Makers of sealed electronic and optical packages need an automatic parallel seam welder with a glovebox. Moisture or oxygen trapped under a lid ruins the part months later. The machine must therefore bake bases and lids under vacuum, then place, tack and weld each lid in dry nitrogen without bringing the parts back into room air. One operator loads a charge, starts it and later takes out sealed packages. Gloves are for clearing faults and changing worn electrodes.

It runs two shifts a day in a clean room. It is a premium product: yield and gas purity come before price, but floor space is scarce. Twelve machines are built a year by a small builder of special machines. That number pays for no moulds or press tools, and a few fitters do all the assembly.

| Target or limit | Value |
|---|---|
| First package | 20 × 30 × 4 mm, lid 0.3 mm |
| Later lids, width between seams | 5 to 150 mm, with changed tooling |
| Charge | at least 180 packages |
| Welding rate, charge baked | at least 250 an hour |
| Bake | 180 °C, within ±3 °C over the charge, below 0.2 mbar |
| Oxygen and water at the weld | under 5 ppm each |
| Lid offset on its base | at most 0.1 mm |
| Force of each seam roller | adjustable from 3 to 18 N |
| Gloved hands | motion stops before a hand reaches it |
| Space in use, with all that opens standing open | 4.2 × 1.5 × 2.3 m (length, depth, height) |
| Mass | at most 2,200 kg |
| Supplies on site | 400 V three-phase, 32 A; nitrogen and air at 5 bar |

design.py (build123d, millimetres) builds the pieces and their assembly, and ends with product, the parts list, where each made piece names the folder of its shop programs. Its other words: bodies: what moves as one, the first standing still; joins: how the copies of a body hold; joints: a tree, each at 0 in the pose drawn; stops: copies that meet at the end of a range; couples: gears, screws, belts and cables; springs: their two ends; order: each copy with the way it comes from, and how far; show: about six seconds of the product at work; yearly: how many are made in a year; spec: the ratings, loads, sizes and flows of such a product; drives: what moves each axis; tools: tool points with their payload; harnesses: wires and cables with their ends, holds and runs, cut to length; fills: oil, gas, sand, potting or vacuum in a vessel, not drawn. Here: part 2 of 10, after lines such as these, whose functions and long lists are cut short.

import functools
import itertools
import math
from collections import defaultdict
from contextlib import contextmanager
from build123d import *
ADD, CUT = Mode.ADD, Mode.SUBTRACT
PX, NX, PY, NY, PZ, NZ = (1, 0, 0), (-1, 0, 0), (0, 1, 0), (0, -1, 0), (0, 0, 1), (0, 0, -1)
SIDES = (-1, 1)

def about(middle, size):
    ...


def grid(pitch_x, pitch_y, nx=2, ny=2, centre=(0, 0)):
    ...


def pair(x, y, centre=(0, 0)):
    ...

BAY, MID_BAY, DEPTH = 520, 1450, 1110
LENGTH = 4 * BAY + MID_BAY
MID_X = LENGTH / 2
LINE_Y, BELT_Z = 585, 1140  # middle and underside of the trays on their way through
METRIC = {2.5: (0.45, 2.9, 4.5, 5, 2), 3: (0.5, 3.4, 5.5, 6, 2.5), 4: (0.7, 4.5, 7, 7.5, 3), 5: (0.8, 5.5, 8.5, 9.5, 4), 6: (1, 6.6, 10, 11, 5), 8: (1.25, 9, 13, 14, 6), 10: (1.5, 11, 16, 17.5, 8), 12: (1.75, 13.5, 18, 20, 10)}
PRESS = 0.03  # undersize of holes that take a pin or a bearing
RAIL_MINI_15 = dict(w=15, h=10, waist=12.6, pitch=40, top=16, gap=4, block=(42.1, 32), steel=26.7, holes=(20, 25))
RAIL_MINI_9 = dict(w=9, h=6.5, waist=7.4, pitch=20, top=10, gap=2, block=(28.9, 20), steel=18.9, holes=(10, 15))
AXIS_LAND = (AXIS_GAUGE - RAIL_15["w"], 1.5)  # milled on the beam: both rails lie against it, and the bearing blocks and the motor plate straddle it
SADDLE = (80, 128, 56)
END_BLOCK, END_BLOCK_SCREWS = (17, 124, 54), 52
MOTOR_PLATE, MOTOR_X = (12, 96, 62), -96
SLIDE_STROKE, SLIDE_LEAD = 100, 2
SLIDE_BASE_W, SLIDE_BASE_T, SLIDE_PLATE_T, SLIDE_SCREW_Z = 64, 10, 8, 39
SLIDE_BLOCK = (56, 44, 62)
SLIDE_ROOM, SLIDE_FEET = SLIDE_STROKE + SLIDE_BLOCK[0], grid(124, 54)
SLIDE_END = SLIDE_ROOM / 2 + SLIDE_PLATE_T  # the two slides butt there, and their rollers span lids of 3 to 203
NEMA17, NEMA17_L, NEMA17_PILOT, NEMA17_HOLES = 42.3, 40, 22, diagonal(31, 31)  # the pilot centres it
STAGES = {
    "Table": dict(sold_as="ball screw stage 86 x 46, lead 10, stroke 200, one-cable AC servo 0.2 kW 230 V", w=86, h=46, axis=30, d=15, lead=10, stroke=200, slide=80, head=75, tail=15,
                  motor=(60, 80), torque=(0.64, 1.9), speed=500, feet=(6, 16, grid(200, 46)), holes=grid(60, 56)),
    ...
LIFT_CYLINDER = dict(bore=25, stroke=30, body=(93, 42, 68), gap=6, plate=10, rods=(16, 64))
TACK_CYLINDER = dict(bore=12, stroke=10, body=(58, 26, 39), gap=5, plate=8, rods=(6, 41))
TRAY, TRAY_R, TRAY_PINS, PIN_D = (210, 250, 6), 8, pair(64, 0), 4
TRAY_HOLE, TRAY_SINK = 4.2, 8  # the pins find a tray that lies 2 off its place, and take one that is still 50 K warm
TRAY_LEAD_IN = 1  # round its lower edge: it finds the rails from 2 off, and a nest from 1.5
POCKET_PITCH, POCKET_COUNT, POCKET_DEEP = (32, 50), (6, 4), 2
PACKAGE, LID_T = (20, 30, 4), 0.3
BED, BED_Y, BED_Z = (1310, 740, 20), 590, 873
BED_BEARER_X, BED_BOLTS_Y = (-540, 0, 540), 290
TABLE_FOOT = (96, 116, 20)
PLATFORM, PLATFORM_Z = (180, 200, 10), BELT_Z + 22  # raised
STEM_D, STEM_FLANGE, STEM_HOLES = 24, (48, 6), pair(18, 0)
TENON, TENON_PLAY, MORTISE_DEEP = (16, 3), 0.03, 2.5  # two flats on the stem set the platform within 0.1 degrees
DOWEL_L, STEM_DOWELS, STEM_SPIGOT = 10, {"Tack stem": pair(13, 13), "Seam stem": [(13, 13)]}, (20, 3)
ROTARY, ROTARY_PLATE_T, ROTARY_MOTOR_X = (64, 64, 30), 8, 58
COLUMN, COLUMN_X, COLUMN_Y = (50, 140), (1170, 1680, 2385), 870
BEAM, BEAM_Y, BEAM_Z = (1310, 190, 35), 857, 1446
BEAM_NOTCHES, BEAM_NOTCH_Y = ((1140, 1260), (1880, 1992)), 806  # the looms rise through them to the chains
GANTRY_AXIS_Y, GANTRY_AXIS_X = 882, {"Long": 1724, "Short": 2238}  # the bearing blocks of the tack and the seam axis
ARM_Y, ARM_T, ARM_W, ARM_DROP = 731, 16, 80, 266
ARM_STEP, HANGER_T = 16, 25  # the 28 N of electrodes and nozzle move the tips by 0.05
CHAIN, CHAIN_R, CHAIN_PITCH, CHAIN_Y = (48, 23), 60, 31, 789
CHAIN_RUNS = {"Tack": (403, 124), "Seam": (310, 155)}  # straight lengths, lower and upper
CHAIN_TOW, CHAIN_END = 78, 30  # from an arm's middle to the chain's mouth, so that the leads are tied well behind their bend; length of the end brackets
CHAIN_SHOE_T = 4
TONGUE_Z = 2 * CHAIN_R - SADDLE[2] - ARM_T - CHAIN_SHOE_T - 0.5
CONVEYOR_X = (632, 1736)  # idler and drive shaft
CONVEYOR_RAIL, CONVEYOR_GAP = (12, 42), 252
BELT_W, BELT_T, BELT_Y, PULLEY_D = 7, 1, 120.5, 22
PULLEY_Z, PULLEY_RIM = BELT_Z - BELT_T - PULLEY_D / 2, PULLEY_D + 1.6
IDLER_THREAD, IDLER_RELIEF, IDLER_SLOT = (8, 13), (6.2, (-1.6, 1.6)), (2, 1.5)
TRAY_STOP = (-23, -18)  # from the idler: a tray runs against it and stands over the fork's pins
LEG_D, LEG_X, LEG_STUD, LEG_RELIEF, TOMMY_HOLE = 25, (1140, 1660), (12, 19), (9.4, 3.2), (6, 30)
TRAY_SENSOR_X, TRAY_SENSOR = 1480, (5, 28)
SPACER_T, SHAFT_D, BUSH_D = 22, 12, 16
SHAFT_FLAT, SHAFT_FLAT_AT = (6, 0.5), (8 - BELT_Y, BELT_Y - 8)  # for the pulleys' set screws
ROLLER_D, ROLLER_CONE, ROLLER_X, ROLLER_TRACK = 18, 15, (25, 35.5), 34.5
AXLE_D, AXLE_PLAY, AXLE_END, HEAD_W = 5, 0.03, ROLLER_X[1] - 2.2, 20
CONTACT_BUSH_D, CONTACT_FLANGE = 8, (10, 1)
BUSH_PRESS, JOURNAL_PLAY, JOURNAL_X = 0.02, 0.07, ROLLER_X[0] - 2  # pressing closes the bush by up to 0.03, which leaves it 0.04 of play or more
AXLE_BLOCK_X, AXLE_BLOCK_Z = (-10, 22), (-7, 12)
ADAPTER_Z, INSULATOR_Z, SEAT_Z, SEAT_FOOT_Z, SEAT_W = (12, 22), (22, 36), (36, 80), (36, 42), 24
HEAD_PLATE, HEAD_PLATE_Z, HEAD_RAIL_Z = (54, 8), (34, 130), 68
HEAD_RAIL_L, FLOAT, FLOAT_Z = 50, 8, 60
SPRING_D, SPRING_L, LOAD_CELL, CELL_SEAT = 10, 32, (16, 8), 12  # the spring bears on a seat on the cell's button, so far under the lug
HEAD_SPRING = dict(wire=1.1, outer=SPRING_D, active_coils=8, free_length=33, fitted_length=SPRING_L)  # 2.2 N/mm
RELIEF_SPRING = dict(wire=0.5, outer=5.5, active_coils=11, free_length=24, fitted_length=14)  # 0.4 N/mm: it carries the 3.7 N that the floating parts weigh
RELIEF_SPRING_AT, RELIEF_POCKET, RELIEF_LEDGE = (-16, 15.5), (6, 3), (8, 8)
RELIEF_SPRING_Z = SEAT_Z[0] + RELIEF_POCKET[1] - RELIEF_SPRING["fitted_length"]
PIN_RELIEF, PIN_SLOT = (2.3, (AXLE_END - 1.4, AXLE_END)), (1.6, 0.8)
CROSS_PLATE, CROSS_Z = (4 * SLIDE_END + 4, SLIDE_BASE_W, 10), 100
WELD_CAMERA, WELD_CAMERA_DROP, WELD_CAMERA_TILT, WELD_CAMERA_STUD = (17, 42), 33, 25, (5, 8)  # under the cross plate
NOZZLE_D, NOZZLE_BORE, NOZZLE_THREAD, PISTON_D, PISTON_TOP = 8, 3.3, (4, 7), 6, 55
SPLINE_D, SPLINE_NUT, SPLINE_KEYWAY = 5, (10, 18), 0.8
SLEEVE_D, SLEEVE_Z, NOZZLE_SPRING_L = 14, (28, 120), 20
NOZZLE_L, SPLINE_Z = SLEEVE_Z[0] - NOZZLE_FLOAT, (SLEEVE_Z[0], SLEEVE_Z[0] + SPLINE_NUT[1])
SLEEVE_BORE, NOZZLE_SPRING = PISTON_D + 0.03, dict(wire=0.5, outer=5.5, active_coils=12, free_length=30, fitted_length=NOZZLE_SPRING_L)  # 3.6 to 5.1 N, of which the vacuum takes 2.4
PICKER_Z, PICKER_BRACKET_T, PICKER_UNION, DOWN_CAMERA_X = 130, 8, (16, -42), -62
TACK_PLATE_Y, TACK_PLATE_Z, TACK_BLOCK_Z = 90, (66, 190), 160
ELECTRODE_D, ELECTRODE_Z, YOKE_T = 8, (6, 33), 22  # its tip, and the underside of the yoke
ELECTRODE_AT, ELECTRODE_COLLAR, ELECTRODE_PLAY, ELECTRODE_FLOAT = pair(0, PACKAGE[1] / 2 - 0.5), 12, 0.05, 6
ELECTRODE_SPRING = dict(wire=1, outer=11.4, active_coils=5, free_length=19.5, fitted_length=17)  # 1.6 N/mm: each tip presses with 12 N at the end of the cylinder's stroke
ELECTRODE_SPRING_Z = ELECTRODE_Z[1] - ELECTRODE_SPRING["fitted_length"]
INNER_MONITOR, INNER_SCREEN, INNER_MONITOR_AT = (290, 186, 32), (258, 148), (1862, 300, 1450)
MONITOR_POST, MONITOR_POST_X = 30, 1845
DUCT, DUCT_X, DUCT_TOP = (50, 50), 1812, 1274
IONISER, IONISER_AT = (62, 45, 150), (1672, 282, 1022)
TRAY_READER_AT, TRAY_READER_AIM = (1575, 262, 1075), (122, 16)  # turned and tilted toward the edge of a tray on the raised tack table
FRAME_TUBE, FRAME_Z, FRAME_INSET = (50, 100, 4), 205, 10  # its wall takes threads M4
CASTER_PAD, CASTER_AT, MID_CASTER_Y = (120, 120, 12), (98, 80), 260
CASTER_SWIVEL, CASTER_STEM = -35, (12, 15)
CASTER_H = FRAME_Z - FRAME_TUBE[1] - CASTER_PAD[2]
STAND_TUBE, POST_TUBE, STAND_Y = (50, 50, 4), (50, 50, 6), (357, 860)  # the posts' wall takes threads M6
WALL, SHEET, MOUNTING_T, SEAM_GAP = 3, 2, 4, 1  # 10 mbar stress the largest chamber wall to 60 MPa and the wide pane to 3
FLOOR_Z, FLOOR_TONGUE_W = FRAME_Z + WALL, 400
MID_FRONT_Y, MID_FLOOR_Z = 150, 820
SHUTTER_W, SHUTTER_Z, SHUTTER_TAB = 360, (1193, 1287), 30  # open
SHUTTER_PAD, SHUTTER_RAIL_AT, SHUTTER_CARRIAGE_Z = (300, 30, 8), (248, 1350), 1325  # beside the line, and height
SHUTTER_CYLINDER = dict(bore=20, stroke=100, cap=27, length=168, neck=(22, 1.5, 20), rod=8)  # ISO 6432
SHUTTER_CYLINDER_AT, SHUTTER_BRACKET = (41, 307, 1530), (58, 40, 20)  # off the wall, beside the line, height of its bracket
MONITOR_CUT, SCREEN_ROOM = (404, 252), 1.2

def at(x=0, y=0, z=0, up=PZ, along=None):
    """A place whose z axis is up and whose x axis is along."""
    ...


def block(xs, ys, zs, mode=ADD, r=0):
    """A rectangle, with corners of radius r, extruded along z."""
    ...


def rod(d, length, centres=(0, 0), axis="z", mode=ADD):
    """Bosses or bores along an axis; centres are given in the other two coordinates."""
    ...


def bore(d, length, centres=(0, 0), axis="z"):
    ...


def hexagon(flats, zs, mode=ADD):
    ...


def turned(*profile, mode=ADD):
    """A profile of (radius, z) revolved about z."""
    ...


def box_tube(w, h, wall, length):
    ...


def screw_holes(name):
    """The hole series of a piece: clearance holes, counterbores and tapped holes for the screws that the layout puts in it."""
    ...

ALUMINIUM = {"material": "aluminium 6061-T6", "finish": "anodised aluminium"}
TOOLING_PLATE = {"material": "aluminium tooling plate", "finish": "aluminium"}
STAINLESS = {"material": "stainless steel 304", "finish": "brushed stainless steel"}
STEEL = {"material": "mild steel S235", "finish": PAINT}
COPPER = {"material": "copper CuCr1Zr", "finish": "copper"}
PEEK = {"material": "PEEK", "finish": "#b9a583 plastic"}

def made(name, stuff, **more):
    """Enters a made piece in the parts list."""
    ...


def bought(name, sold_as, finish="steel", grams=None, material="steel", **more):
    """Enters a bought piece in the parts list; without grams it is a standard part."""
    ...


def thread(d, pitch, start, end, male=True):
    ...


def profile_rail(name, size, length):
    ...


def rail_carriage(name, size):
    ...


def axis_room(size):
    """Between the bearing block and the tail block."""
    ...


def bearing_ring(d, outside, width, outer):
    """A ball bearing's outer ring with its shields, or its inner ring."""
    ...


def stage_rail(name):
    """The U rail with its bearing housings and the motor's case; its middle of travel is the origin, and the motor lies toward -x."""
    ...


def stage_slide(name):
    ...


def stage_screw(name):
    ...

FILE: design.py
@bought("Lift stage screw", STAGES["Lift"]["sold_as"], "bright steel", 850)
def make_lift_stage_screw():
    return stage_screw("Lift")


@bought("Fork stage rail", STAGES["Fork"]["sold_as"], "blackened steel", 1720)
def make_fork_stage_rail():
    return stage_rail("Fork")


@bought("Fork stage slide", STAGES["Fork"]["sold_as"], "ground steel", 250)
def make_fork_stage_slide():
    return stage_slide("Fork")


@bought("Fork stage screw", STAGES["Fork"]["sold_as"], "bright steel", 150)
def make_fork_stage_screw():
    return stage_screw("Fork")


@bought("Head stage rail", STAGES["Head"]["sold_as"], "blackened steel", 2050)
def make_head_stage_rail():
    return stage_rail("Head")


@bought("Head stage slide", STAGES["Head"]["sold_as"], "ground steel", 450)
def make_head_stage_slide():
    return stage_slide("Head")


@bought("Head stage screw", STAGES["Head"]["sold_as"], "bright steel", 170)
def make_head_stage_screw():
    return stage_screw("Head")


# ---- Lead screw slide
MINI_RAIL = "profile rail and carriage miniature 15, standard, 4.61 kN"
SCREW_STEPPER = "lead screw stepper motor 17 x 40, Tr8 x 2, 24 V 1.7 A"


@made("Slide base", ALUMINIUM)
def make_slide_base():
    with BuildPart() as p:
        block((-SLIDE_END - 2, SLIDE_END), SLIDE_BASE_W, (0, SLIDE_BASE_T))
        block((SLIDE_ROOM / 2, SLIDE_END), SLIDE_BASE_W, (0, 30))  # end stop
        screw_holes("Slide base")
    return p.part


@bought("Mini rail", MINI_RAIL, "ground steel", 159, "bearing steel")
def make_mini_rail():
    return profile_rail("Mini rail", RAIL_MINI_15, SLIDE_ROOM - 6)


@bought("Shutter rail", MINI_RAIL, "ground steel", 320, "bearing steel")
def make_shutter_rail():
    return profile_rail("Shutter rail", RAIL_MINI_15, SHUTTER_PAD[0])


@bought("Mini carriage", MINI_RAIL, "ground steel", 59, "bearing steel")
def make_mini_carriage():
    return rail_carriage("Mini carriage", RAIL_MINI_15)


@made("Slide block", ALUMINIUM)
def make_slide_block():
    length, width, top = SLIDE_BLOCK
    with BuildPart() as p:
        block(length, width, (SLIDE_BASE_T + RAIL_MINI_15["top"], top))
        bore(10.3, length, (0, SLIDE_SCREW_Z), "x")
        bore(23, (-length / 2, 7 - length / 2), (0, SLIDE_SCREW_Z), "x")
        screw_holes("Slide block")
    return p.part


@made("Stepper plate", ALUMINIUM)
def make_stepper_plate():
    with BuildPart() as p:
        block(SLIDE_PLATE_T, SLIDE_BLOCK[1], (SLIDE_BASE_T, SLIDE_SCREW_Z + 21))
        bore(NEMA17_PILOT, SLIDE_PLATE_T, (0, SLIDE_SCREW_Z), "x")
        screw_holes("Stepper plate")
    return p.part


def stepper_case(name, square, length, pilot, shaft):
    with BuildPart() as p:
        block(square, square, (-length, 0))
        chamfer(p.edges().filter_by(Axis.Z), square / 10)
        rod(pilot - 0.04, (0, 2))
        bore(shaft + 0.1, (4 - length, 2))
        screw_holes(name)
    return p.part


@bought("Screw stepper case", SCREW_STEPPER, "black paint", 274, "aluminium and steel")
def make_screw_stepper_case():
    return stepper_case("Screw stepper case", NEMA17, NEMA17_L, NEMA17_PILOT, 8)


@bought("Lead screw", SCREW_STEPPER, "stainless steel", 70, "stainless steel 304")
def make_lead_screw():
    """Tr8 x 2, which locks itself."""
    with BuildPart() as p:
        rod(8, (4.1 - NEMA17_L, SLIDE_STROKE + 50))
    return p.part


@bought("Lead nut", SCREW_STEPPER, "brass", 14, "brass")
def make_lead_nut():
    with BuildPart() as p:
        rod(22, (-3.5, 0))
        rod(10.2, (0, 11.5))
        bore(8.1, (-3.5, 11.5))
        screw_holes("Lead nut")
    return p.part


# ---- Guided air cylinders
def guided_case(name, size):
    w, d, h = size["body"]
    with BuildPart() as p:
        block(w, d, (0, h), r=2)
        bore(size["bore"], (14, 22 + size["stroke"]))
        bore(size["bore"] / 2 + 0.1, (14, h))
        bore(size["rods"][0] + 0.06, (0, h), pair(size["rods"][1] / 2, 0))
        screw_holes(name)
    return p.part


def guided_rod(name, size):
    """Piston, rods and plate, drawn fully in."""
    w, d, h = size["body"]
    under = h + size["gap"]
    with BuildPart() as p:
        block(w - 2, d - 4, (under, under + size["plate"]), r=2)
        rod(size["bore"] / 2, (14, under))
        rod(size["bore"] - 0.1, (14, 22))
        rod(size["rods"][0], (2, under), pair(size["rods"][1] / 2, 0))
        screw_holes(name)
    return p.part


@bought("Lift cylinder case", "guided air cylinder 25 x 30 with two reed switches", "aluminium", 720, "aluminium")
def make_lift_cylinder_case():
    return guided_case("Lift cylinder case", LIFT_CYLINDER)


@bought("Lift cylinder rod", "guided air cylinder 25 x 30 with two reed switches", "bright steel", 480)
def make_lift_cylinder_rod():
    return guided_rod("Lift cylinder rod", LIFT_CYLINDER)


SHUTTER_ACTUATOR = "round air cylinder ISO 6432 20 x 100, female rod end, with two reed switches"
SHUTTER_ROD_L = SHUTTER_CYLINDER_AT[2] - SHUTTER_Z[1]


@bought("Shutter cylinder case", SHUTTER_ACTUATOR, "stainless steel", 190, "stainless steel 304", threads=[thread(*SHUTTER_CYLINDER["neck"][:2], [0, 0, 0], [0, 0, -SHUTTER_CYLINDER["neck"][2]])])
def make_shutter_cylinder_case():
    """It hangs by the threaded neck of its rear cap."""
    size = SHUTTER_CYLINDER
    length, (neck, _, proud) = size["length"], size["neck"]
    with BuildPart() as p:
        rod(size["bore"] + 1.3, (0, length))
        rod(size["cap"], (0, 20))
        rod(size["cap"], (length - 30, length))
        rod(neck, (-proud, 0))
        rod(neck, (length, length + proud))
        bore(size["bore"], (19.95, 38.05 + size["stroke"]))
        bore(size["rod"] + 0.1, (length - 30, length + proud))
    return p.part


@bought("Shutter cylinder rod", SHUTTER_ACTUATOR, "bright steel", 100)
def make_shutter_cylinder_rod():
    size = SHUTTER_CYLINDER
    with BuildPart() as p:
        rod(size["bore"] - 0.1, (20, 38))
        rod(size["rod"], (20, SHUTTER_ROD_L))
        screw_holes("Shutter cylinder rod")
    return p.part


@bought("Tack cylinder case", "guided air cylinder 12 x 10 with two reed switches", "aluminium", 150, "aluminium")
def make_tack_cylinder_case():
    return guided_case("Tack cylinder case", TACK_CYLINDER)


@bought("Tack cylinder rod", "guided air cylinder 12 x 10 with two reed switches", "bright steel", 90)
def make_tack_cylinder_rod():
    return guided_rod("Tack cylinder rod", TACK_CYLINDER)


# ---- Trays and packages
@made("Tray", ALUMINIUM)
def make_tray():
    with BuildPart() as p:
        block(*TRAY[:2], (0, TRAY[2]), r=TRAY_R)
        chamfer(p.edges().group_by(Axis.Z)[0], TRAY_LEAD_IN)
        with BuildSketch(Plane.XY.offset(TRAY[2])):
            with GridLocations(*POCKET_PITCH, *POCKET_COUNT):
                RectangleRounded(PACKAGE[0] + 0.2, PACKAGE[1] + 0.2, 1.6)
        extrude(amount=-POCKET_DEEP, mode=CUT)
        with Locations(at(up=NZ)), Locations(*TRAY_PINS):
            CounterSinkHole(TRAY_HOLE / 2, TRAY_SINK / 2, counter_sink_angle=90)
    return p.part


@bought("Package", "metal package 20 x 30 x 4 with its lid", "gold", 6, "nickel alloy Kovar", prop=True)
def make_package():
    with BuildPart() as p:
        block(*PACKAGE[:2], (0, PACKAGE[2]), r=1.6)
        block(PACKAGE[0] - 0.2, PACKAGE[1] - 0.2, (PACKAGE[2], PACKAGE[2] + LID_T), r=1.5)
    return p.part


def parallel_pin(length):
    with BuildPart() as p:
        rod(PIN_D, (0, length))
        chamfer(p.edges().filter_by(GeomType.CIRCLE), 0.3)
    return p.part


@bought("Tray pin", "ISO2338 4x8")
def make_tray_pin():
    return parallel_pin(8)


@bought("Stem dowel", f"ISO2338 4x{DOWEL_L}")
def make_stem_dowel():
    return parallel_pin(DOWEL_L)


# ---- Bed and tables
def plate(name, size, r=0):
    """A plain plate on z = 0 with its screw holes."""
    with BuildPart() as p:
        block(size[0], size[1], (0, size[2]), r=r)
        screw_holes(name)
    return p.part


def post(name, d, length):
    with BuildPart() as p:
        rod(d, (0, length))
        screw_holes(name)
    return p.part


def bed_post(length):
    """A round post with a stud that screws into the bed, and a cross hole for the tommy bar."""
    rod(LEG_D, (0, length))
    rod(LEG_RELIEF[0], (-LEG_RELIEF[1], 0))
    rod(LEG_STUD[0], (-LEG_STUD[1], -LEG_RELIEF[1]))
    bore(TOMMY_HOLE[0], LEG_D, (0, TOMMY_HOLE[1]), "y")


LEG_THREAD = thread(LEG_STUD[0], METRIC[LEG_STUD[0]][0], [0, 0, -LEG_RELIEF[1]], [0, 0, -LEG_STUD[1]])


@made("Bed", TOOLING_PLATE)
def make_bed():
    with BuildPart() as p:
        block(*BED[:2], (0, BED[2]))
        chamfer(p.edges().filter_by(Axis.Z).group_by(Axis.Y)[0], 60)
        bore(20, (0, BED[2]), grid(BED[0] - 90, 160))  # for slings
        screw_holes("Bed")
    return p.part


@made("Table foot", ALUMINIUM)
def make_table_foot():
    return plate("Table foot", TABLE_FOOT, 5)


@made("Platform", ALUMINIUM)
def make_platform():
    with BuildPart() as p:
        block(*PLATFORM[:2], (0, PLATFORM[2]), r=10)
        block(STEM_D + TENON_PLAY, TENON[0], (0, MORTISE_DEEP), CUT, r=3)
        bore(PIN_D - PRESS, (0, PLATFORM[2]), TRAY_PINS)
        screw_holes("Platform")
    return p.part


LIFT_TOP_Z = BED_Z + STAGES["Table"]["h"] + TABLE_FOOT[2] + LIFT_CYLINDER["body"][2] + LIFT_CYLINDER["gap"] + LIFT_CYLINDER["plate"] + LIFT_CYLINDER["stroke"]
ROTARY_TOP_Z = LIFT_TOP_Z + ROTARY_PLATE_T + ROTARY[2] + 4


def stem(name, foot_z):
    """Two dowels locate its flange, or one and a spigot in the turntable's bore; its tenon locates the platform."""
    top = PLATFORM_Z - PLATFORM[2] + MORTISE_DEEP - foot_z
    with BuildPart() as p:
        rod(STEM_FLANGE[0], (0, STEM_FLANGE[1]))
        rod(STEM_D, (0, top))
        if name == "Seam stem":
            rod(STEM_SPIGOT[0] - TENON_PLAY, (-STEM_SPIGOT[1], 0))
        for side in SIDES:
            block((side * (TENON[0] - TENON_PLAY) / 2, side * STEM_D), STEM_D, (top - TENON[1], top), CUT)
        bore(PIN_D - PRESS, (0, STEM_FLANGE[1]), STEM_DOWELS[name])
        screw_holes(name)
    return p.part


@made("Tack stem", ALUMINIUM)
def make_tack_stem():
    return stem("Tack stem", LIFT_TOP_Z)


@made("Seam stem", ALUMINIUM)
def make_seam_stem():
    return stem("Seam stem", ROTARY_TOP_Z)


@made("Rotary plate", ALUMINIUM)
def make_rotary_plate():
    return plate("Rotary plate", (*ROTARY[:2], ROTARY_PLATE_T), 3)


ROTARY_UNIT = "rotary actuator 60 frame, crossed roller bearing, reducer 10:1, one-cable AC servo 0.1 kW 230 V"


@bought("Rotary case", ROTARY_UNIT, "black paint", 1100, "aluminium and steel")
def make_rotary_case():
    with BuildPart() as p:
        block(*ROTARY[:2], (0, ROTARY[2]), r=3)
        block((0, ROTARY_MOTOR_X + 22), 42, (0, ROTARY[2] - 4), r=3)
        block(about(ROTARY_MOTOR_X, 40), 40, (-82, 0), r=4)
        bore(50.1, (10, ROTARY[2]))
        screw_holes("Rotary case")
    return p.part


@bought("Rotary output", ROTARY_UNIT, "ground steel", 300)
def make_rotary_output():
    with BuildPart() as p:
        rod(50, (10.05, ROTARY[2] + 4))
        bore(STEM_SPIGOT[0], (10, ROTARY[2] + 4))
        screw_holes("Rotary output")
    return p.part


@bought("Camera", "machine vision camera 5 MP, 24 V 3 W, with lens and LED ring light", "black paint", 260, "aluminium")
def make_camera():
    """Looks along z; its foot is the face y = 14.5."""
    with BuildPart() as p:
        block(29, 29, (-21, 21), r=2)
        rod(27, (21, 85))
        rod(60, (70, 85))
        turned((0, 78), (10, 78), (26, 85), (0, 85), mode=CUT)
        screw_holes("Camera")
    return p.part


@made("Camera post", ALUMINIUM)
def make_camera_post():
    return plate("Camera post", (40, 16, 180))


# ---- Gantry
@made("Gantry column", ALUMINIUM)
def make_gantry_column():
    return plate("Gantry column", (*COLUMN, BEAM_Z - BEAM[2] - BED_Z))


def beam_lands():
    """From and to of each axis's land, along the beam."""
    return [(x - MID_X - axis_room(size) - END_BLOCK[0] / 2, x - MID_X - MOTOR_X) for size, x in GANTRY_AXIS_X.items()]


@made("Gantry beam", ALUMINIUM)
def make_gantry_beam():
    with BuildPart() as p:
        block(*BEAM[:2], (0, BEAM[2]))
        for xs in beam_lands():
            block(xs, about(GANTRY_AXIS_Y - BEAM_Y, AXIS_LAND[0]), (0, BEAM[2] + AXIS_LAND[1]))
        for xs in BEAM_NOTCHES:
            block(tuple(x - MID_X for x in xs), (-BEAM[1], BEAM_NOTCH_Y - BEAM_Y), (0, BEAM[2]), CUT, r=12)
        screw_holes("Gantry beam")
    return p.part


@made("Arm top", ALUMINIUM)
def make_arm_top():
    """Twice as deep where it overhangs; the step lies against the saddle."""
    with BuildPart() as p:
        block(ARM_W, (ARM_Y - GANTRY_AXIS_Y, SADDLE[1] / 2), (0, ARM_T))
        block(ARM_W, (ARM_Y - GANTRY_AXIS_Y, -SADDLE[1] / 2), (-ARM_STEP, 0))
        screw_holes("Arm top")
    return p.part


@made("Arm plate", ALUMINIUM)
def make_arm_plate():
    return plate("Arm plate", (ARM_W, HANGER_T, ARM_DROP - ARM_STEP))


@made("Lead shelf", STAINLESS)
def make_lead_shelf():
    """Lies on a gantry arm round the head's motor and takes the ties of the head's leads; its raised tongue tows the drag chain"""
    size, bend = STAGES["Head"], 2 * SHEET
    front, back = about(CHAIN_Y - ARM_Y, CHAIN[0])
    web = front - bend
    with BuildPart() as p:
        block(ARM_W, (-96, web - SHEET), (0, SHEET))
        fillet(p.edges().filter_by(Axis.Z).group_by(Axis.Y)[0], 6)
        for centre, quarter in (((web - SHEET, bend), (Align.MIN, Align.MAX)), ((front, TONGUE_Z - bend), (Align.MAX, Align.MIN))):
            with BuildSketch(Plane.YZ):
                with Locations(centre):
                    Circle(bend)
                    Circle(SHEET, mode=CUT)
                    Rectangle(2 * bend, 2 * bend, align=quarter, mode=Mode.INTERSECT)
            extrude(amount=ARM_W / 2, both=True)
        block(ARM_W, (web, web + SHEET), (bend, TONGUE_Z - bend))
        block(ARM_W, (front, back), (TONGUE_Z - SHEET, TONGUE_Z))
        block((0, CHAIN_TOW + CHAIN_END), (front + 2 * bend, back), (TONGUE_Z - SHEET, TONGUE_Z), r=6)
        block(size["motor"][0] + 2, about(-size["axis"], size["motor"][0] + 2), (0, SHEET), CUT, r=2)
        screw_holes("Lead shelf")
    return p.part


def drag_chain(name):
    """The bend's middle stands over the origin, and both runs go to -x."""
    (lower, upper), (w, h) = CHAIN_RUNS[name], CHAIN
    with BuildPart() as p:
        for wall, mode in ((0, ADD), (2.5, CUT)):
            with BuildSketch(Plane.XZ):
                with Locations((0, CHAIN_R + h / 2)):
                    Circle(CHAIN_R + h / 2 - wall)
                    Circle(CHAIN_R - h / 2 + wall, mode=CUT)
                    Rectangle(2 * CHAIN_R, 4 * CHAIN_R, align=(Align.MAX, Align.CENTER), mode=CUT)
                for run, z in ((lower, h / 2), (upper, 2 * CHAIN_R + h / 2)):
                    with Locations((-run / 2, z)):
                        Rectangle(run, h - 2 * wall)
            extrude(amount=w / 2 - 2.2 * wall, both=True, mode=mode)
        links = [(-CHAIN_PITCH * k, z) for run, z in ((lower, h / 2), (upper, 2 * CHAIN_R + h / 2)) for k in range(run // CHAIN_PITCH)]
        links += [(CHAIN_R * math.sin(k * math.pi / 5), CHAIN_R + h / 2 + CHAIN_R * math.cos(k * math.pi / 5)) for k in range(1, 5)]
        bore(7, w, links, "y")
        block((-lower, CHAIN_END - lower), w - 11, (h / 2, h), CUT)
        block((-upper, CHAIN_END - upper), w - 11, (2 * CHAIN_R + h / 2, 2 * CHAIN_R + h), CUT)
        screw_holes(f"{name} chain")
    return p.part


@bought("Tack chain", "drag chain 18 x 37 inside, R 60, 23 links", "#b9bdd0 plastic", 400, "PA6-GF30")
def make_tack_chain():
    return drag_chain("Tack")


@bought("Seam chain", "drag chain 18 x 37 inside, R 60, 21 links", "#b9bdd0 plastic", 250, "PA6-GF30")
def make_seam_chain():
    return drag_chain("Seam")


@bought("Chain shoe", "moving end bracket for drag chain 18 x 37, tapped M4", "zinc steel", 65)
def make_chain_shoe():
    """Screwed to the lead shelf's tongue; the chain's last link pivots between its cheeks."""
    w, h = CHAIN
    with BuildPart() as p:
        block(CHAIN_END, w + 5, (0, CHAIN_SHOE_T + h))
        block(CHAIN_END, w + 1, (CHAIN_SHOE_T, CHAIN_SHOE_T + h), CUT)
        bore(7, w + 5, (0, CHAIN_SHOE_T + h / 2), "y")
        screw_holes("Chain shoe")
    return p.part


# ---- Conveyor
CONVEYOR_L = CONVEYOR_X[1] - CONVEYOR_X[0]
TRAY_SENSOR_AT = (TRAY_SENSOR_X - CONVEYOR_X[0], BELT_Z + TRAY[2] / 2 - PULLEY_Z)


def idler_thread(side):
    return thread(8, 1.25, [0, side * (BELT_Y + BELT_W / 2 - CONVEYOR_GAP / 2), 0], [0, side * CONVEYOR_RAIL[0], 0], False)


def conveyor_rail(name, side):
    """x = 0 is the idler, z = 0 the shafts' height and y = 0 the inner face; the ledge carries the belt."""
    t, h = CONVEYOR_RAIL
    inside = CONVEYOR_GAP / 2 - BELT_Y
    with BuildPart() as p:
        block((TRAY_STOP[0], CONVEYOR_L + 22), (0, side * t), h)
        for xs, top in (((16, CONVEYOR_L - 24), PULLEY_D / 2 - 0.1), (TRAY_STOP, h / 2)):
            block(xs, (0, -side * (inside + BELT_W / 2)), (PULLEY_D / 2 - 5, top))
        rod(12, (0, -side * (inside - BELT_W / 2)), axis="y")
        bore(BUSH_D, (0, side * t), (CONVEYOR_L, 0), "y")
        bore(8, 2 * t, axis="y")  # M8 for the idler
        if side < 0:
            bore(TRAY_SENSOR[0], (0, -t), TRAY_SENSOR_AT, "y")
        screw_holes(name)
    return p.part


@made("Plain conveyor rail", ALUMINIUM, threads=[idler_thread(-1), thread(5, 0.8, *([TRAY_SENSOR_AT[0], y, TRAY_SENSOR_AT[1]] for y in (0, -CONVEYOR_RAIL[0])), False)])
def make_plain_conveyor_rail():
    return conveyor_rail("Plain conveyor rail", -1)


@made("Motor conveyor rail", ALUMINIUM, threads=[idler_thread(1)])
def make_motor_conveyor_rail():
    return conveyor_rail("Motor conveyor rail", 1)


@made("Conveyor leg", ALUMINIUM, threads=[LEG_THREAD])
def make_conveyor_leg():
    with BuildPart() as p:
        bed_post(PULLEY_Z - CONVEYOR_RAIL[1] / 2 - BED_Z)
        screw_holes("Conveyor leg")
    return p.part


@made("Conveyor shaft", {"material": "stainless steel 303", "finish": "stainless steel"})
def make_conveyor_shaft():
    end = CONVEYOR_GAP / 2 + CONVEYOR_RAIL[0]
    with BuildPart() as p:
        rod(SHAFT_D, (-end, end + 18))
        bore(5, (end + 4, end + 18))
        for z in SHAFT_FLAT_AT:
            block((SHAFT_D / 2 - SHAFT_FLAT[1], SHAFT_D), SHAFT_D, about(z, SHAFT_FLAT[0]), CUT)
        screw_holes("Conveyor shaft")
    return p.part


@made("Conveyor pulley", ALUMINIUM)
def make_conveyor_pulley():
    with BuildPart() as p:
        rod(PULLEY_D, (-12, 5.3))
        rod(PULLEY_RIM, (-5, -4))
        bore(SHAFT_D + 0.02, (-12, 5.3))
        screw_holes("Conveyor pulley")
    return p.part


@made("Idler stud", {"material": "stainless steel 303", "finish": "stainless steel"}, threads=[thread(8, 1.25, [0, 0, IDLER_RELIEF[1][0]], [0, 0, -IDLER_THREAD[1]])])
def make_idler_stud():
    """Its shoulder clamps the bearing's inner ring, and its head keeps the belt on the outer."""
    (d, length), (neck, (low, high)), top = IDLER_THREAD, IDLER_RELIEF, BELT_W + 4
    with BuildPart() as p:
        rod(d, (-length, low))
        rod(neck, (low, high))
        rod(d, (high, BELT_W))
        rod(12, (BELT_W, top))
        rod(PULLEY_RIM, (BELT_W + 0.5, top))
        block(IDLER_SLOT[0], PULLEY_RIM + 1, (top - IDLER_SLOT[1], top), CUT)
    return p.part


@made("Motor spacer", ALUMINIUM)
def make_motor_spacer():
    with BuildPart() as p:
        block(42, 42, (0, SPACER_T), r=3)
        bore(NEMA17_PILOT, (0, SPACER_T))
        bore(8, (0, 21), (0, SPACER_T / 2), "y")  # for the key
        screw_holes("Motor spacer")
    return p.part


@bought("Conveyor bush", "dry plain bush 12 x 16 x 12", "bronze", 7, "sintered bronze")
def make_conveyor_bush():
    with BuildPart() as p:
        rod(BUSH_D, (0, CONVEYOR_RAIL[0]))
        bore(SHAFT_D + 0.04, (0, CONVEYOR_RAIL[0]))
    return p.part


@bought("Tray sensor", "diffuse light sensor, barrel M5, range 20, 24 V 0.4 W, with lead", "stainless steel", 5, "stainless steel 304", threads=[thread(5, 0.8, [0, 0, 0], [0, 0, 18])])
def make_tray_sensor():
    with BuildPart() as p:
        rod(TRAY_SENSOR[0], (0, 18))
        rod(4.2, (0, TRAY_SENSOR[1]))
        hexagon(8, (CONVEYOR_RAIL[0], CONVEYOR_RAIL[0] + 2.5))
    return p.part


@bought("Idler outer", "BEARING 608")
def make_idler_outer():
    return bearing_ring(8, 22, 7, True)


@bought("Idler inner", "BEARING 608")
def make_idler_inner():
    return bearing_ring(8, 22, 7, False)


@bought("Conveyor belt", "elastic antistatic flat belt 7 x 1, 2230 long, welded endless in place at 2% stretch", "#2e6b52 rubber", 20, "rubber PU")
def make_conveyor_belt():
    with BuildPart() as p:
        with BuildSketch(Plane.XZ):
            SlotCenterToCenter(CONVEYOR_L, PULLEY_D + 2 * BELT_T)
            SlotCenterToCenter(CONVEYOR_L, PULLEY_D, mode=CUT)
        extrude(amount=BELT_W / 2, both=True)
    return p.part


@bought("Conveyor motor case", "stepper motor NEMA 17 x 40, 24 V 1.7 A, 0.42 N m", "black paint", 260, "aluminium and steel")
def make_conveyor_motor_case():
    return stepper_case("Conveyor motor case", NEMA17, NEMA17_L, NEMA17_PILOT, 5)


@bought("Conveyor motor shaft", "stepper motor NEMA 17 x 40, 24 V 1.7 A, 0.42 N m", "steel", 8)
def make_conveyor_motor_shaft():
    with BuildPart() as p:
        rod(4.99, (4.1 - NEMA17_L, 17))
        block(5, (2, 3), (4, 17), CUT)
    return p.part


# ---- Seam heads
@made("Cross plate", ALUMINIUM)
def make_cross_plate():
    return plate("Cross plate", CROSS_PLATE)


@bought("Weld camera", "miniature video camera 17 x 42 with macro lens and LED ring, 2 W over coax, on a swivel stalk with stud M5", "black paint", 60, "aluminium",
        threads=[thread(WELD_CAMERA_STUD[0], METRIC[WELD_CAMERA_STUD[0]][0], [0, 0, 0], [0, 0, -WELD_CAMERA_STUD[1]])])
def make_weld_camera():
    """It travels with the seam heads, and looks down between them from behind at both rollers and both seams"""
    (d, length), (stud, deep), tilt = WELD_CAMERA, WELD_CAMERA_STUD, math.radians(WELD_CAMERA_TILT)
    sight = Plane((0, 0, WELD_CAMERA_DROP), PX, (0, math.cos(tilt), math.sin(tilt)))
    with BuildPart() as p:
        rod(stud, (-deep, 0))
        rod(9, (0, WELD_CAMERA_DROP))
        with BuildSketch(sight):
            Circle(d / 2)
        extrude(amount=length)
        with BuildSketch(sight.offset(length)):
            Circle(d / 2 - 2)
        extrude(amount=-2, mode=CUT)
    return p.part


HEAD_FACE_Y = HEAD_W / 2 + RAIL_MINI_9["top"]
LUG_Z = SEAT_Z[1] - 4 + SPRING_L + CELL_SEAT


@made("Head plate", ALUMINIUM, threads=[thread(4, 0.7, [0, 0, LUG_Z], [0, 0, LUG_Z + 10], False)])
def make_head_plate():
    """Carries the guide; the lug takes the spring's load cell, two ledges stop the carriage, and the relief spring stands on the third."""
    half, (x, y), (wide, thick) = RAIL_MINI_9["block"][0] / 2, RELIEF_SPRING_AT, RELIEF_LEDGE
    ledge = RELIEF_SPRING_Z + RELIEF_POCKET[1]
    with BuildPart() as p:
        block(HEAD_PLATE[0], (HEAD_FACE_Y, HEAD_FACE_Y + HEAD_PLATE[1]), HEAD_PLATE_Z)
        block(HEAD_W, (-9, HEAD_FACE_Y), (LUG_Z, LUG_Z + 10))
        for zs in ((FLOAT_Z - half - 6, FLOAT_Z - half), (FLOAT_Z + half + FLOAT, FLOAT_Z + half + FLOAT + 6)):
            block((5.5, 12), (HEAD_FACE_Y - 7, HEAD_FACE_Y), zs)
        block(about(x, wide), (HEAD_FACE_Y, HEAD_FACE_Y + HEAD_PLATE[1]), (ledge - thick, HEAD_PLATE_Z[0]))
        fillet(p.edges().filter_by(Axis.Y).group_by(Axis.Z)[1].sort_by(Axis.X)[1:3], 5.5)
        block(about(x, wide), (y - wide / 2, HEAD_FACE_Y), (ledge - thick, ledge))
        bore(RELIEF_POCKET[0], (RELIEF_SPRING_Z, ledge), RELIEF_SPRING_AT)
        bore(4, (LUG_Z, LUG_Z + 10))  # M4 for the load cell
        screw_holes("Head plate")
    return p.part


@bought("Head rail", "profile rail and carriage miniature 9, standard, 1.86 kN", "ground steel", 19, "bearing steel")
def make_head_rail():
    return profile_rail("Head rail", RAIL_MINI_9, HEAD_RAIL_L)


@bought("Head carriage", "profile rail and carriage miniature 9, standard, 1.86 kN", "ground steel", 16, "bearing steel")
def make_head_carriage():
    return rail_carriage("Head carriage", RAIL_MINI_9)


@made("Head seat", ALUMINIUM)
def make_head_seat():
    (x, y), wide = RELIEF_SPRING_AT, RELIEF_LEDGE[0]
    with BuildPart() as p:
        block(40, HEAD_W, SEAT_FOOT_Z)
        block(about(x, wide), (0, y + wide / 2), SEAT_FOOT_Z)
        fillet(p.edges().filter_by(Axis.Z).group_by(Axis.Y)[1].sort_by(Axis.X)[0], 3.2)
        bore(RELIEF_POCKET[0], (SEAT_Z[0], SEAT_Z[0] + RELIEF_POCKET[1]), RELIEF_SPRING_AT)
        block(SEAT_W, HEAD_W, SEAT_Z)
        bore(SPRING_D + 0.5, (SEAT_Z[1] - 4, SEAT_Z[1]))
        screw_holes("Head seat")
    return p.part


@made("Head insulator", PEEK)
def make_head_insulator():
    with BuildPart() as p:
        block(40, HEAD_W, INSULATOR_Z)
        screw_holes("Head insulator")
    return p.part


@made("Adapter block", COPPER)
def make_adapter_block():
    with BuildPart() as p:
        block((-40, AXLE_BLOCK_X[1]), HEAD_W, ADAPTER_Z)
        screw_holes("Adapter block")
    return p.part


@made("Axle block", COPPER)
def make_axle_block():
    with BuildPart() as p:
        block(AXLE_BLOCK_X, HEAD_W, AXLE_BLOCK_Z)
        rod(CONTACT_FLANGE[0], (AXLE_BLOCK_X[1], ROLLER_X[0] - CONTACT_FLANGE[1]), axis="x")  # the cone's thrust presses the bush's flange on this ring
        bore(AXLE_D, (AXLE_BLOCK_X[0], ROLLER_X[0]), axis="x")
        screw_holes("Axle block")
    return p.part


@made("Roller axle", COPPER, threads=[thread(3, 0.5, [0, 0, AXLE_END], [0, 0, AXLE_END - 7], False)])
def make_roller_axle():
    with BuildPart() as p:
        rod(AXLE_D - AXLE_PLAY, (AXLE_BLOCK_X[0], JOURNAL_X))
        rod(AXLE_D - JOURNAL_PLAY, (JOURNAL_X, AXLE_END))
        bore(3, (AXLE_END - 7, AXLE_END))
        bore(2.5, (AXLE_END - 9, AXLE_END))
    return p.part


@made("Roller electrode", COPPER)
def make_roller_electrode():
    (back, tip), r, cone = ROLLER_X, ROLLER_D / 2, 3
    with BuildPart() as p:
        turned((0, back), (r, back), (r, tip - cone), (r - cone * math.tan(math.radians(ROLLER_CONE)), tip), (0, tip))
        bore(CONTACT_BUSH_D - BUSH_PRESS, ROLLER_X)
    return p.part

@made("Roller pin", COPPER, threads=[thread(3, 0.5, [0, 0, AXLE_END], [0, 0, AXLE_END - 5])])
def make_roller_pin():
    """Its head seats on the axle's end and keeps the roller on."""
    top = AXLE_END + 2
    with BuildPart() as p:
        rod(3, (AXLE_END - 5, PIN_RELIEF[1][0]))
        rod(*PIN_RELIEF)
        rod(CONTACT_BUSH_D - 0.5, (AXLE_END, top))
        block(PIN_SLOT[0], CONTACT_BUSH_D, (top - PIN_SLOT[1], top), CUT)
    return p.part


@bought("Contact bush", "flanged contact bush 5 x 8 x 9, silver with graphite and MoS2 for dry gas, with silver grease", "silver", 3, "silver")
def make_contact_bush():
    """The roller's only bearing: all the weld force presses it on the axle, so it carries the current. It drags with a quarter of what the lid's edge drives."""
    (flange, thick), back = CONTACT_FLANGE, ROLLER_X[0]
    with BuildPart() as p:
        rod(flange, (back - thick, back))
        rod(CONTACT_BUSH_D, (back, AXLE_END - 0.1))
        bore(AXLE_D, (back - thick, AXLE_END))
    return p.part


def coil_spring(outer, wire, fitted_length, **_):
    with BuildPart() as p:
        rod(outer, (0, fitted_length))
        bore(outer - 2 * wire, (0, fitted_length))
    return p.part


@made("Head spring", STAINLESS)
def make_head_spring():
    return coil_spring(**HEAD_SPRING)


@made("Relief spring", STAINLESS)
def make_relief_spring():
    return coil_spring(**RELIEF_SPRING)


@bought("Load cell", "button load cell 16 x 8, 50 N, 10 V, stud M4, with a spring seat on its button", "stainless steel", 12, "stainless steel 304", threads=[thread(4, 0.7, [0, 0, 0], [0, 0, 7])])
def make_load_cell():
    with BuildPart() as p:
        rod(LOAD_CELL[0], (-LOAD_CELL[1], 0))
        rod(7, (-CELL_SEAT - 3, 0))
        rod(SPRING_D + 1, (-CELL_SEAT, 2 - CELL_SEAT))
        rod(4, (0, 7))
    return p.part


# ---- Tack head
@made("Tack plate", ALUMINIUM)
def make_tack_plate():
    with BuildPart() as p:
        block((DOWN_CAMERA_X - 20, 32), (TACK_PLATE_Y, TACK_PLATE_Y + 10), TACK_PLATE_Z)
        screw_holes("Tack plate")
    return p.part


@made("Picker bracket", ALUMINIUM)
def make_picker_bracket():
    with BuildPart() as p:
        block(36, (-18, TACK_PLATE_Y), (-PICKER_BRACKET_T, 0))
        bore(22, (-PICKER_BRACKET_T, 0))
        screw_holes("Picker bracket")
    return p.part


@made("Camera arm", ALUMINIUM)
def make_camera_arm():
    with BuildPart() as p:
        block((14.5, 24.5), (-15, TACK_PLATE_Y), 36)
        screw_holes("Camera arm")
    return p.part


@bought("Picker motor case", "hollow shaft stepper motor NEMA 11 x 32, 24 V 0.7 A, with vacuum union", "black paint", 110, "aluminium and steel")
def make_picker_motor_case():
    with BuildPart() as p:
        block(28, 28, (-32, 0), r=2)
        rod(21.96, (0, 2))
        rod(12, (PICKER_UNION[1] - 6, -32))
        rod(8, (0, PICKER_UNION[0]), (0, PICKER_UNION[1]), "x")
        bore(5.1, (-28, 2))
        bore(3, (PICKER_UNION[1] - 2, 0))
        bore(2.5, (0, PICKER_UNION[0]), (0, PICKER_UNION[1]), "x")
        screw_holes("Picker motor case")
    return p.part


@bought("Picker motor shaft", "hollow shaft stepper motor NEMA 11 x 32, 24 V 0.7 A, with vacuum union", "steel", 8)
def make_picker_motor_shaft():
    with BuildPart() as p:
        rod(4.99, (-27.9, 20))
        bore(2.5, (-28, 20))
    return p.part


@made("Picker sleeve", {"material": "bronze CuSn12", "finish": "bronze"})
def make_picker_sleeve():
    with BuildPart() as p:
        rod(SLEEVE_D, SLEEVE_Z)
        bore(SPLINE_NUT[0], SPLINE_Z)
        bore(SLEEVE_BORE, (SLEEVE_Z[0], PISTON_TOP + NOZZLE_SPRING_L))
        bore(4.5, SLEEVE_Z)
        bore(5, (PICKER_Z - 40, SLEEVE_Z[1]))
        screw_holes("Picker sleeve")
    return p.part


SPLINE_UNIT = "miniature ball spline 5, preloaded, hollow shaft with piston head and M4 end"


@bought("Spline nut", SPLINE_UNIT, "ground steel", 5, "bearing steel")
def make_spline_nut():
    """Its two rows of balls turn the nozzle without backlash."""
    r = SPLINE_NUT[0] / 2
    with BuildPart() as p:
        rod(SPLINE_NUT[0] - 0.01, SPLINE_Z)
        bore(SPLINE_D + 0.04, SPLINE_Z)
        rod(1.18, SPLINE_Z, pair(SPLINE_D / 2, 0))
        block(3, (-r, SPLINE_KEYWAY - r), about(sum(SPLINE_Z) / 2, 6), CUT)
    return p.part


@bought("Spline shaft", SPLINE_UNIT, "ground steel", 5, "bearing steel", threads=[thread(NOZZLE_THREAD[0], 0.7, [0, 0, NOZZLE_L], [0, 0, NOZZLE_L - NOZZLE_THREAD[1]])])
def make_spline_shaft():
    with BuildPart() as p:
        rod(SPLINE_D, (NOZZLE_L, SPLINE_Z[1]))
        bore(1.2, (NOZZLE_L, SPLINE_Z[1]), pair(SPLINE_D / 2, 0))
        rod(PISTON_D, (SPLINE_Z[1], PISTON_TOP))
        rod(NOZZLE_THREAD[0], (NOZZLE_L - NOZZLE_THREAD[1], NOZZLE_L))
        bore(2, (0, PISTON_TOP))
    return p.part


@made("Nozzle", {"material": "stainless steel 303", "finish": "stainless steel"}, threads=[thread(NOZZLE_THREAD[0], 0.7, [0, 0, NOZZLE_L], [0, 0, NOZZLE_L - NOZZLE_THREAD[1] - 2], False)])
def make_nozzle():
    r, (d, length) = NOZZLE_D / 2, NOZZLE_THREAD
    with BuildPart() as p:
        turned((0, 0), (2.4, 0), (2.4, 8), (r, 12), (r, NOZZLE_L), (0, NOZZLE_L))
        bore(NOZZLE_BORE, (0, NOZZLE_L))
        bore(d, (NOZZLE_L - length - 2, NOZZLE_L))
    return p.part


@made("Nozzle spring", STAINLESS)
def make_nozzle_spring():
    return coil_spring(**NOZZLE_SPRING)


@made("Electrode yoke", PEEK)
def make_electrode_yoke():
    with BuildPart() as p:
        block(36, (-24, TACK_PLATE_Y - 2), (0, YOKE_T), r=4)
        bore(SLEEVE_D + 2, (0, YOKE_T))
        bore(ELECTRODE_D, (0, YOKE_T), ELECTRODE_AT)
        screw_holes("Electrode yoke")
    return p.part


@made("Tack electrode", COPPER)
def make_tack_electrode():
    """Each slides in the yoke against a spring of its own, so both bear on the lid; it hangs by the screw of its lead, and the step ends its float."""
    (tip, under), seat = ELECTRODE_Z, ELECTRODE_SPRING_Z
    with BuildPart() as p:
        turned((0, tip), (1, tip), (ELECTRODE_COLLAR / 2, seat - 2), (ELECTRODE_COLLAR / 2, seat), (0, seat))
        rod(ELECTRODE_D + 1, (seat, under - ELECTRODE_FLOAT))
        rod(ELECTRODE_D - ELECTRODE_PLAY, (seat, under + YOKE_T))
        screw_holes("Tack electrode")
    return p.part


@made("Electrode spring", STAINLESS)
def make_electrode_spring():
    return coil_spring(**ELECTRODE_SPRING)


# ---- In front of the conveyor
@made("Monitor post", {"material": "aluminium 6061-T6", "finish": "black anodised aluminium"})
def make_monitor_post():
    return plate("Monitor post", (MONITOR_POST, MONITOR_POST, INNER_MONITOR_AT[2] + 55 - BED_Z))


@bought("Weld monitor", "video monitor 12 inch, 24 V 12 W", "black plastic", 1100, "ABS")
def make_weld_monitor():
    w, h, d = INNER_MONITOR
    with BuildPart() as p:
        block(w, h, (-d, 0), r=4)
        block(120, 110, (-DUCT[1], -d), r=6)
        block(*(size + 2 * SCREEN_ROOM for size in INNER_SCREEN), (-2, 0), CUT)
        screw_holes("Weld monitor")
    return p.part


@bought("Weld monitor screen", "video monitor 12 inch, 24 V 12 W", "#626640 plastic", 150, "glass")
def make_weld_monitor_screen():
    return plate("Weld monitor screen", (*INNER_SCREEN, 1))


def wiring_duct(name, w, h, length):
    """A slotted duct with its cover, along z; its back is the face y = 0 and it stands out to -y."""
    with BuildPart() as p:
        block(w, (-h, 0), (0, length))
        block(w - 4, (2 - h, -2), (0, length), CUT)
        with BuildSketch(Plane.YZ):
            with Locations((-h / 2, length / 2)):
                with GridLocations(1, 16, 1, int(length // 16) - 1):
                    Rectangle(h - 16, 7)
        extrude(amount=w, both=True, mode=CUT)
        screw_holes(name)
    return p.part


@bought("Post duct", "slotted wiring duct 50 x 50, self-adhesive", "#9a988c plastic", 220, "PVC")
def make_post_duct():
    return wiring_duct("Post duct", *DUCT, DUCT_TOP - BED_Z - 30)


@made("Short post", ALUMINIUM, threads=[LEG_THREAD, thread(8, 1.25, [0, 0, IONISER_AT[2] - BED_Z], [0, 0, IONISER_AT[2] - BED_Z - 15], False)])
def make_short_post():
    with BuildPart() as p:
        bed_post(IONISER_AT[2] - BED_Z)
        bore(8, about(IONISER_AT[2] - BED_Z, 30))  # M8 for the unit's stud
        bore(6.75, about(IONISER_AT[2] - BED_Z, 36))
    return p.part


@bought("Ioniser", "fan ioniser 24 V 6 W, stud M8", "white plastic", 350, "ABS", threads=[thread(8, 1.25, [0, 0, 0], [0, 0, -12])])
def make_ioniser():
    w, d, h = IONISER
    with BuildPart() as p:
        block(w, d, (0, h), r=8)
        fillet(p.edges().group_by(Axis.Z)[-1], 6)
        bore(40, (d / 2 - 4, d / 2), (0, h - 35), "y")
        rod(8, (-12, 0))
    return p.part


@bought("Tray reader", "code reader camera with IO-Link on a tilt head, 24 V 3 W, stud M8", "black paint", 450, "aluminium", threads=[thread(8, 1.25, [0, 0, 0], [0, 0, -12])])
def make_tray_reader():
    """It looks over the front conveyor rail at the code on a lifted tray, which names the recipe."""
    high, tilt = TRAY_READER_AT[2] - IONISER_AT[2], math.radians(TRAY_READER_AIM[1])
    with BuildPart() as p:
        rod(8, (-12, 0))
        rod(34, (0, high + 10))
        with BuildSketch(Plane((0, 0, high + 25), PY, (math.cos(tilt), 0, math.sin(tilt)))) as face:
            RectangleRounded(50, 50, 5)
        extrude(amount=-55)
        with BuildSketch(face.workplanes[0]):
            Circle(21)
        extrude(amount=55)
    return p.part


# ---- Frame
def sawn_tube(name, section, length):
    with BuildPart() as p:
        box_tube(*section, length)
        screw_holes(name)
    return p.part


@made("Frame rail", STEEL)
def make_frame_rail():
    return sawn_tube("Frame rail", FRAME_TUBE, LENGTH - 2 * FRAME_INSET - SEAM_GAP)


@made("Frame cross tube", STEEL)
def make_frame_cross_tube():
    return sawn_tube("Frame cross tube", FRAME_TUBE, DEPTH - 2 * (FRAME_INSET + FRAME_TUBE[0]))


@made("Stand post", STEEL)
def make_stand_post():
    return sawn_tube("Stand post", POST_TUBE, MID_FLOOR_Z - 2 * STAND_TUBE[1] - FLOOR_Z)


@made("Stand rail", STEEL)
def make_stand_rail():
    return sawn_tube("Stand rail", STAND_TUBE, 2 * BED_BEARER_X[2] + STAND_TUBE[0])


@made("Stand cross tube", STEEL)
def make_stand_cross_tube():
    return sawn_tube("Stand cross tube", STAND_TUBE, DEPTH - MID_FRONT_Y - 2 * FRAME_INSET)


@made("Caster pad", STEEL, threads=[thread(CASTER_STEM[0], 1.75, [0, 0, 0], [0, 0, CASTER_PAD[2]], False)])
def make_caster_pad():
    with BuildPart() as p:
        block(*CASTER_PAD[:2], (0, CASTER_PAD[2]), r=10)
        bore(CASTER_STEM[0], (0, CASTER_PAD[2]))
    return p.part


CASTER = "levelling caster 500 kg, wheel 63, stem M12 x 15"


@bought("Caster body", CASTER, "#cfcab4 paint", 800, "aluminium", threads=[thread(CASTER_STEM[0], 1.75, [0, 0, CASTER_H], [0, 0, CASTER_H + CASTER_STEM[1]])])
def make_caster_body():
    with BuildPart() as p:
        with BuildSketch(Plane.XZ):
            Polygon((-56, 20), (5, 20), (22, 14), (36, 30), (28, 66), (38, 80), (-38, 80), (-56, 62), align=None)
        extrude(amount=34, both=True)
        block((-56, 70), 68, (0, 80), Mode.INTERSECT, r=26)
        block((-8, 60), 34, (0, 66), CUT)
        for side in SIDES:
            block((-44, -12), (side * 24, side * 34), (44, 66), CUT)  # windows of the thumb wheel
        bore(16, (0, 40), (-28, 0))
        block((-28, 0), 8, (0, 30), CUT)
        rod(76, (80, CASTER_H))
        rod(CASTER_STEM[0], (CASTER_H, CASTER_H + CASTER_STEM[1]))
    return p.part


@bought("Caster wheel and foot", CASTER, "black rubber", 250, "PA6")
def make_caster_wheel_and_foot():
    with BuildPart() as p:
        rod(63, 32, (26, 32.5), "y")
        rod(58, (0, 20), (-26, 0))
        rod(16, (0, 40), (-28, 0))
        block((-28, 0), 8, (15, 30))
    return p.part
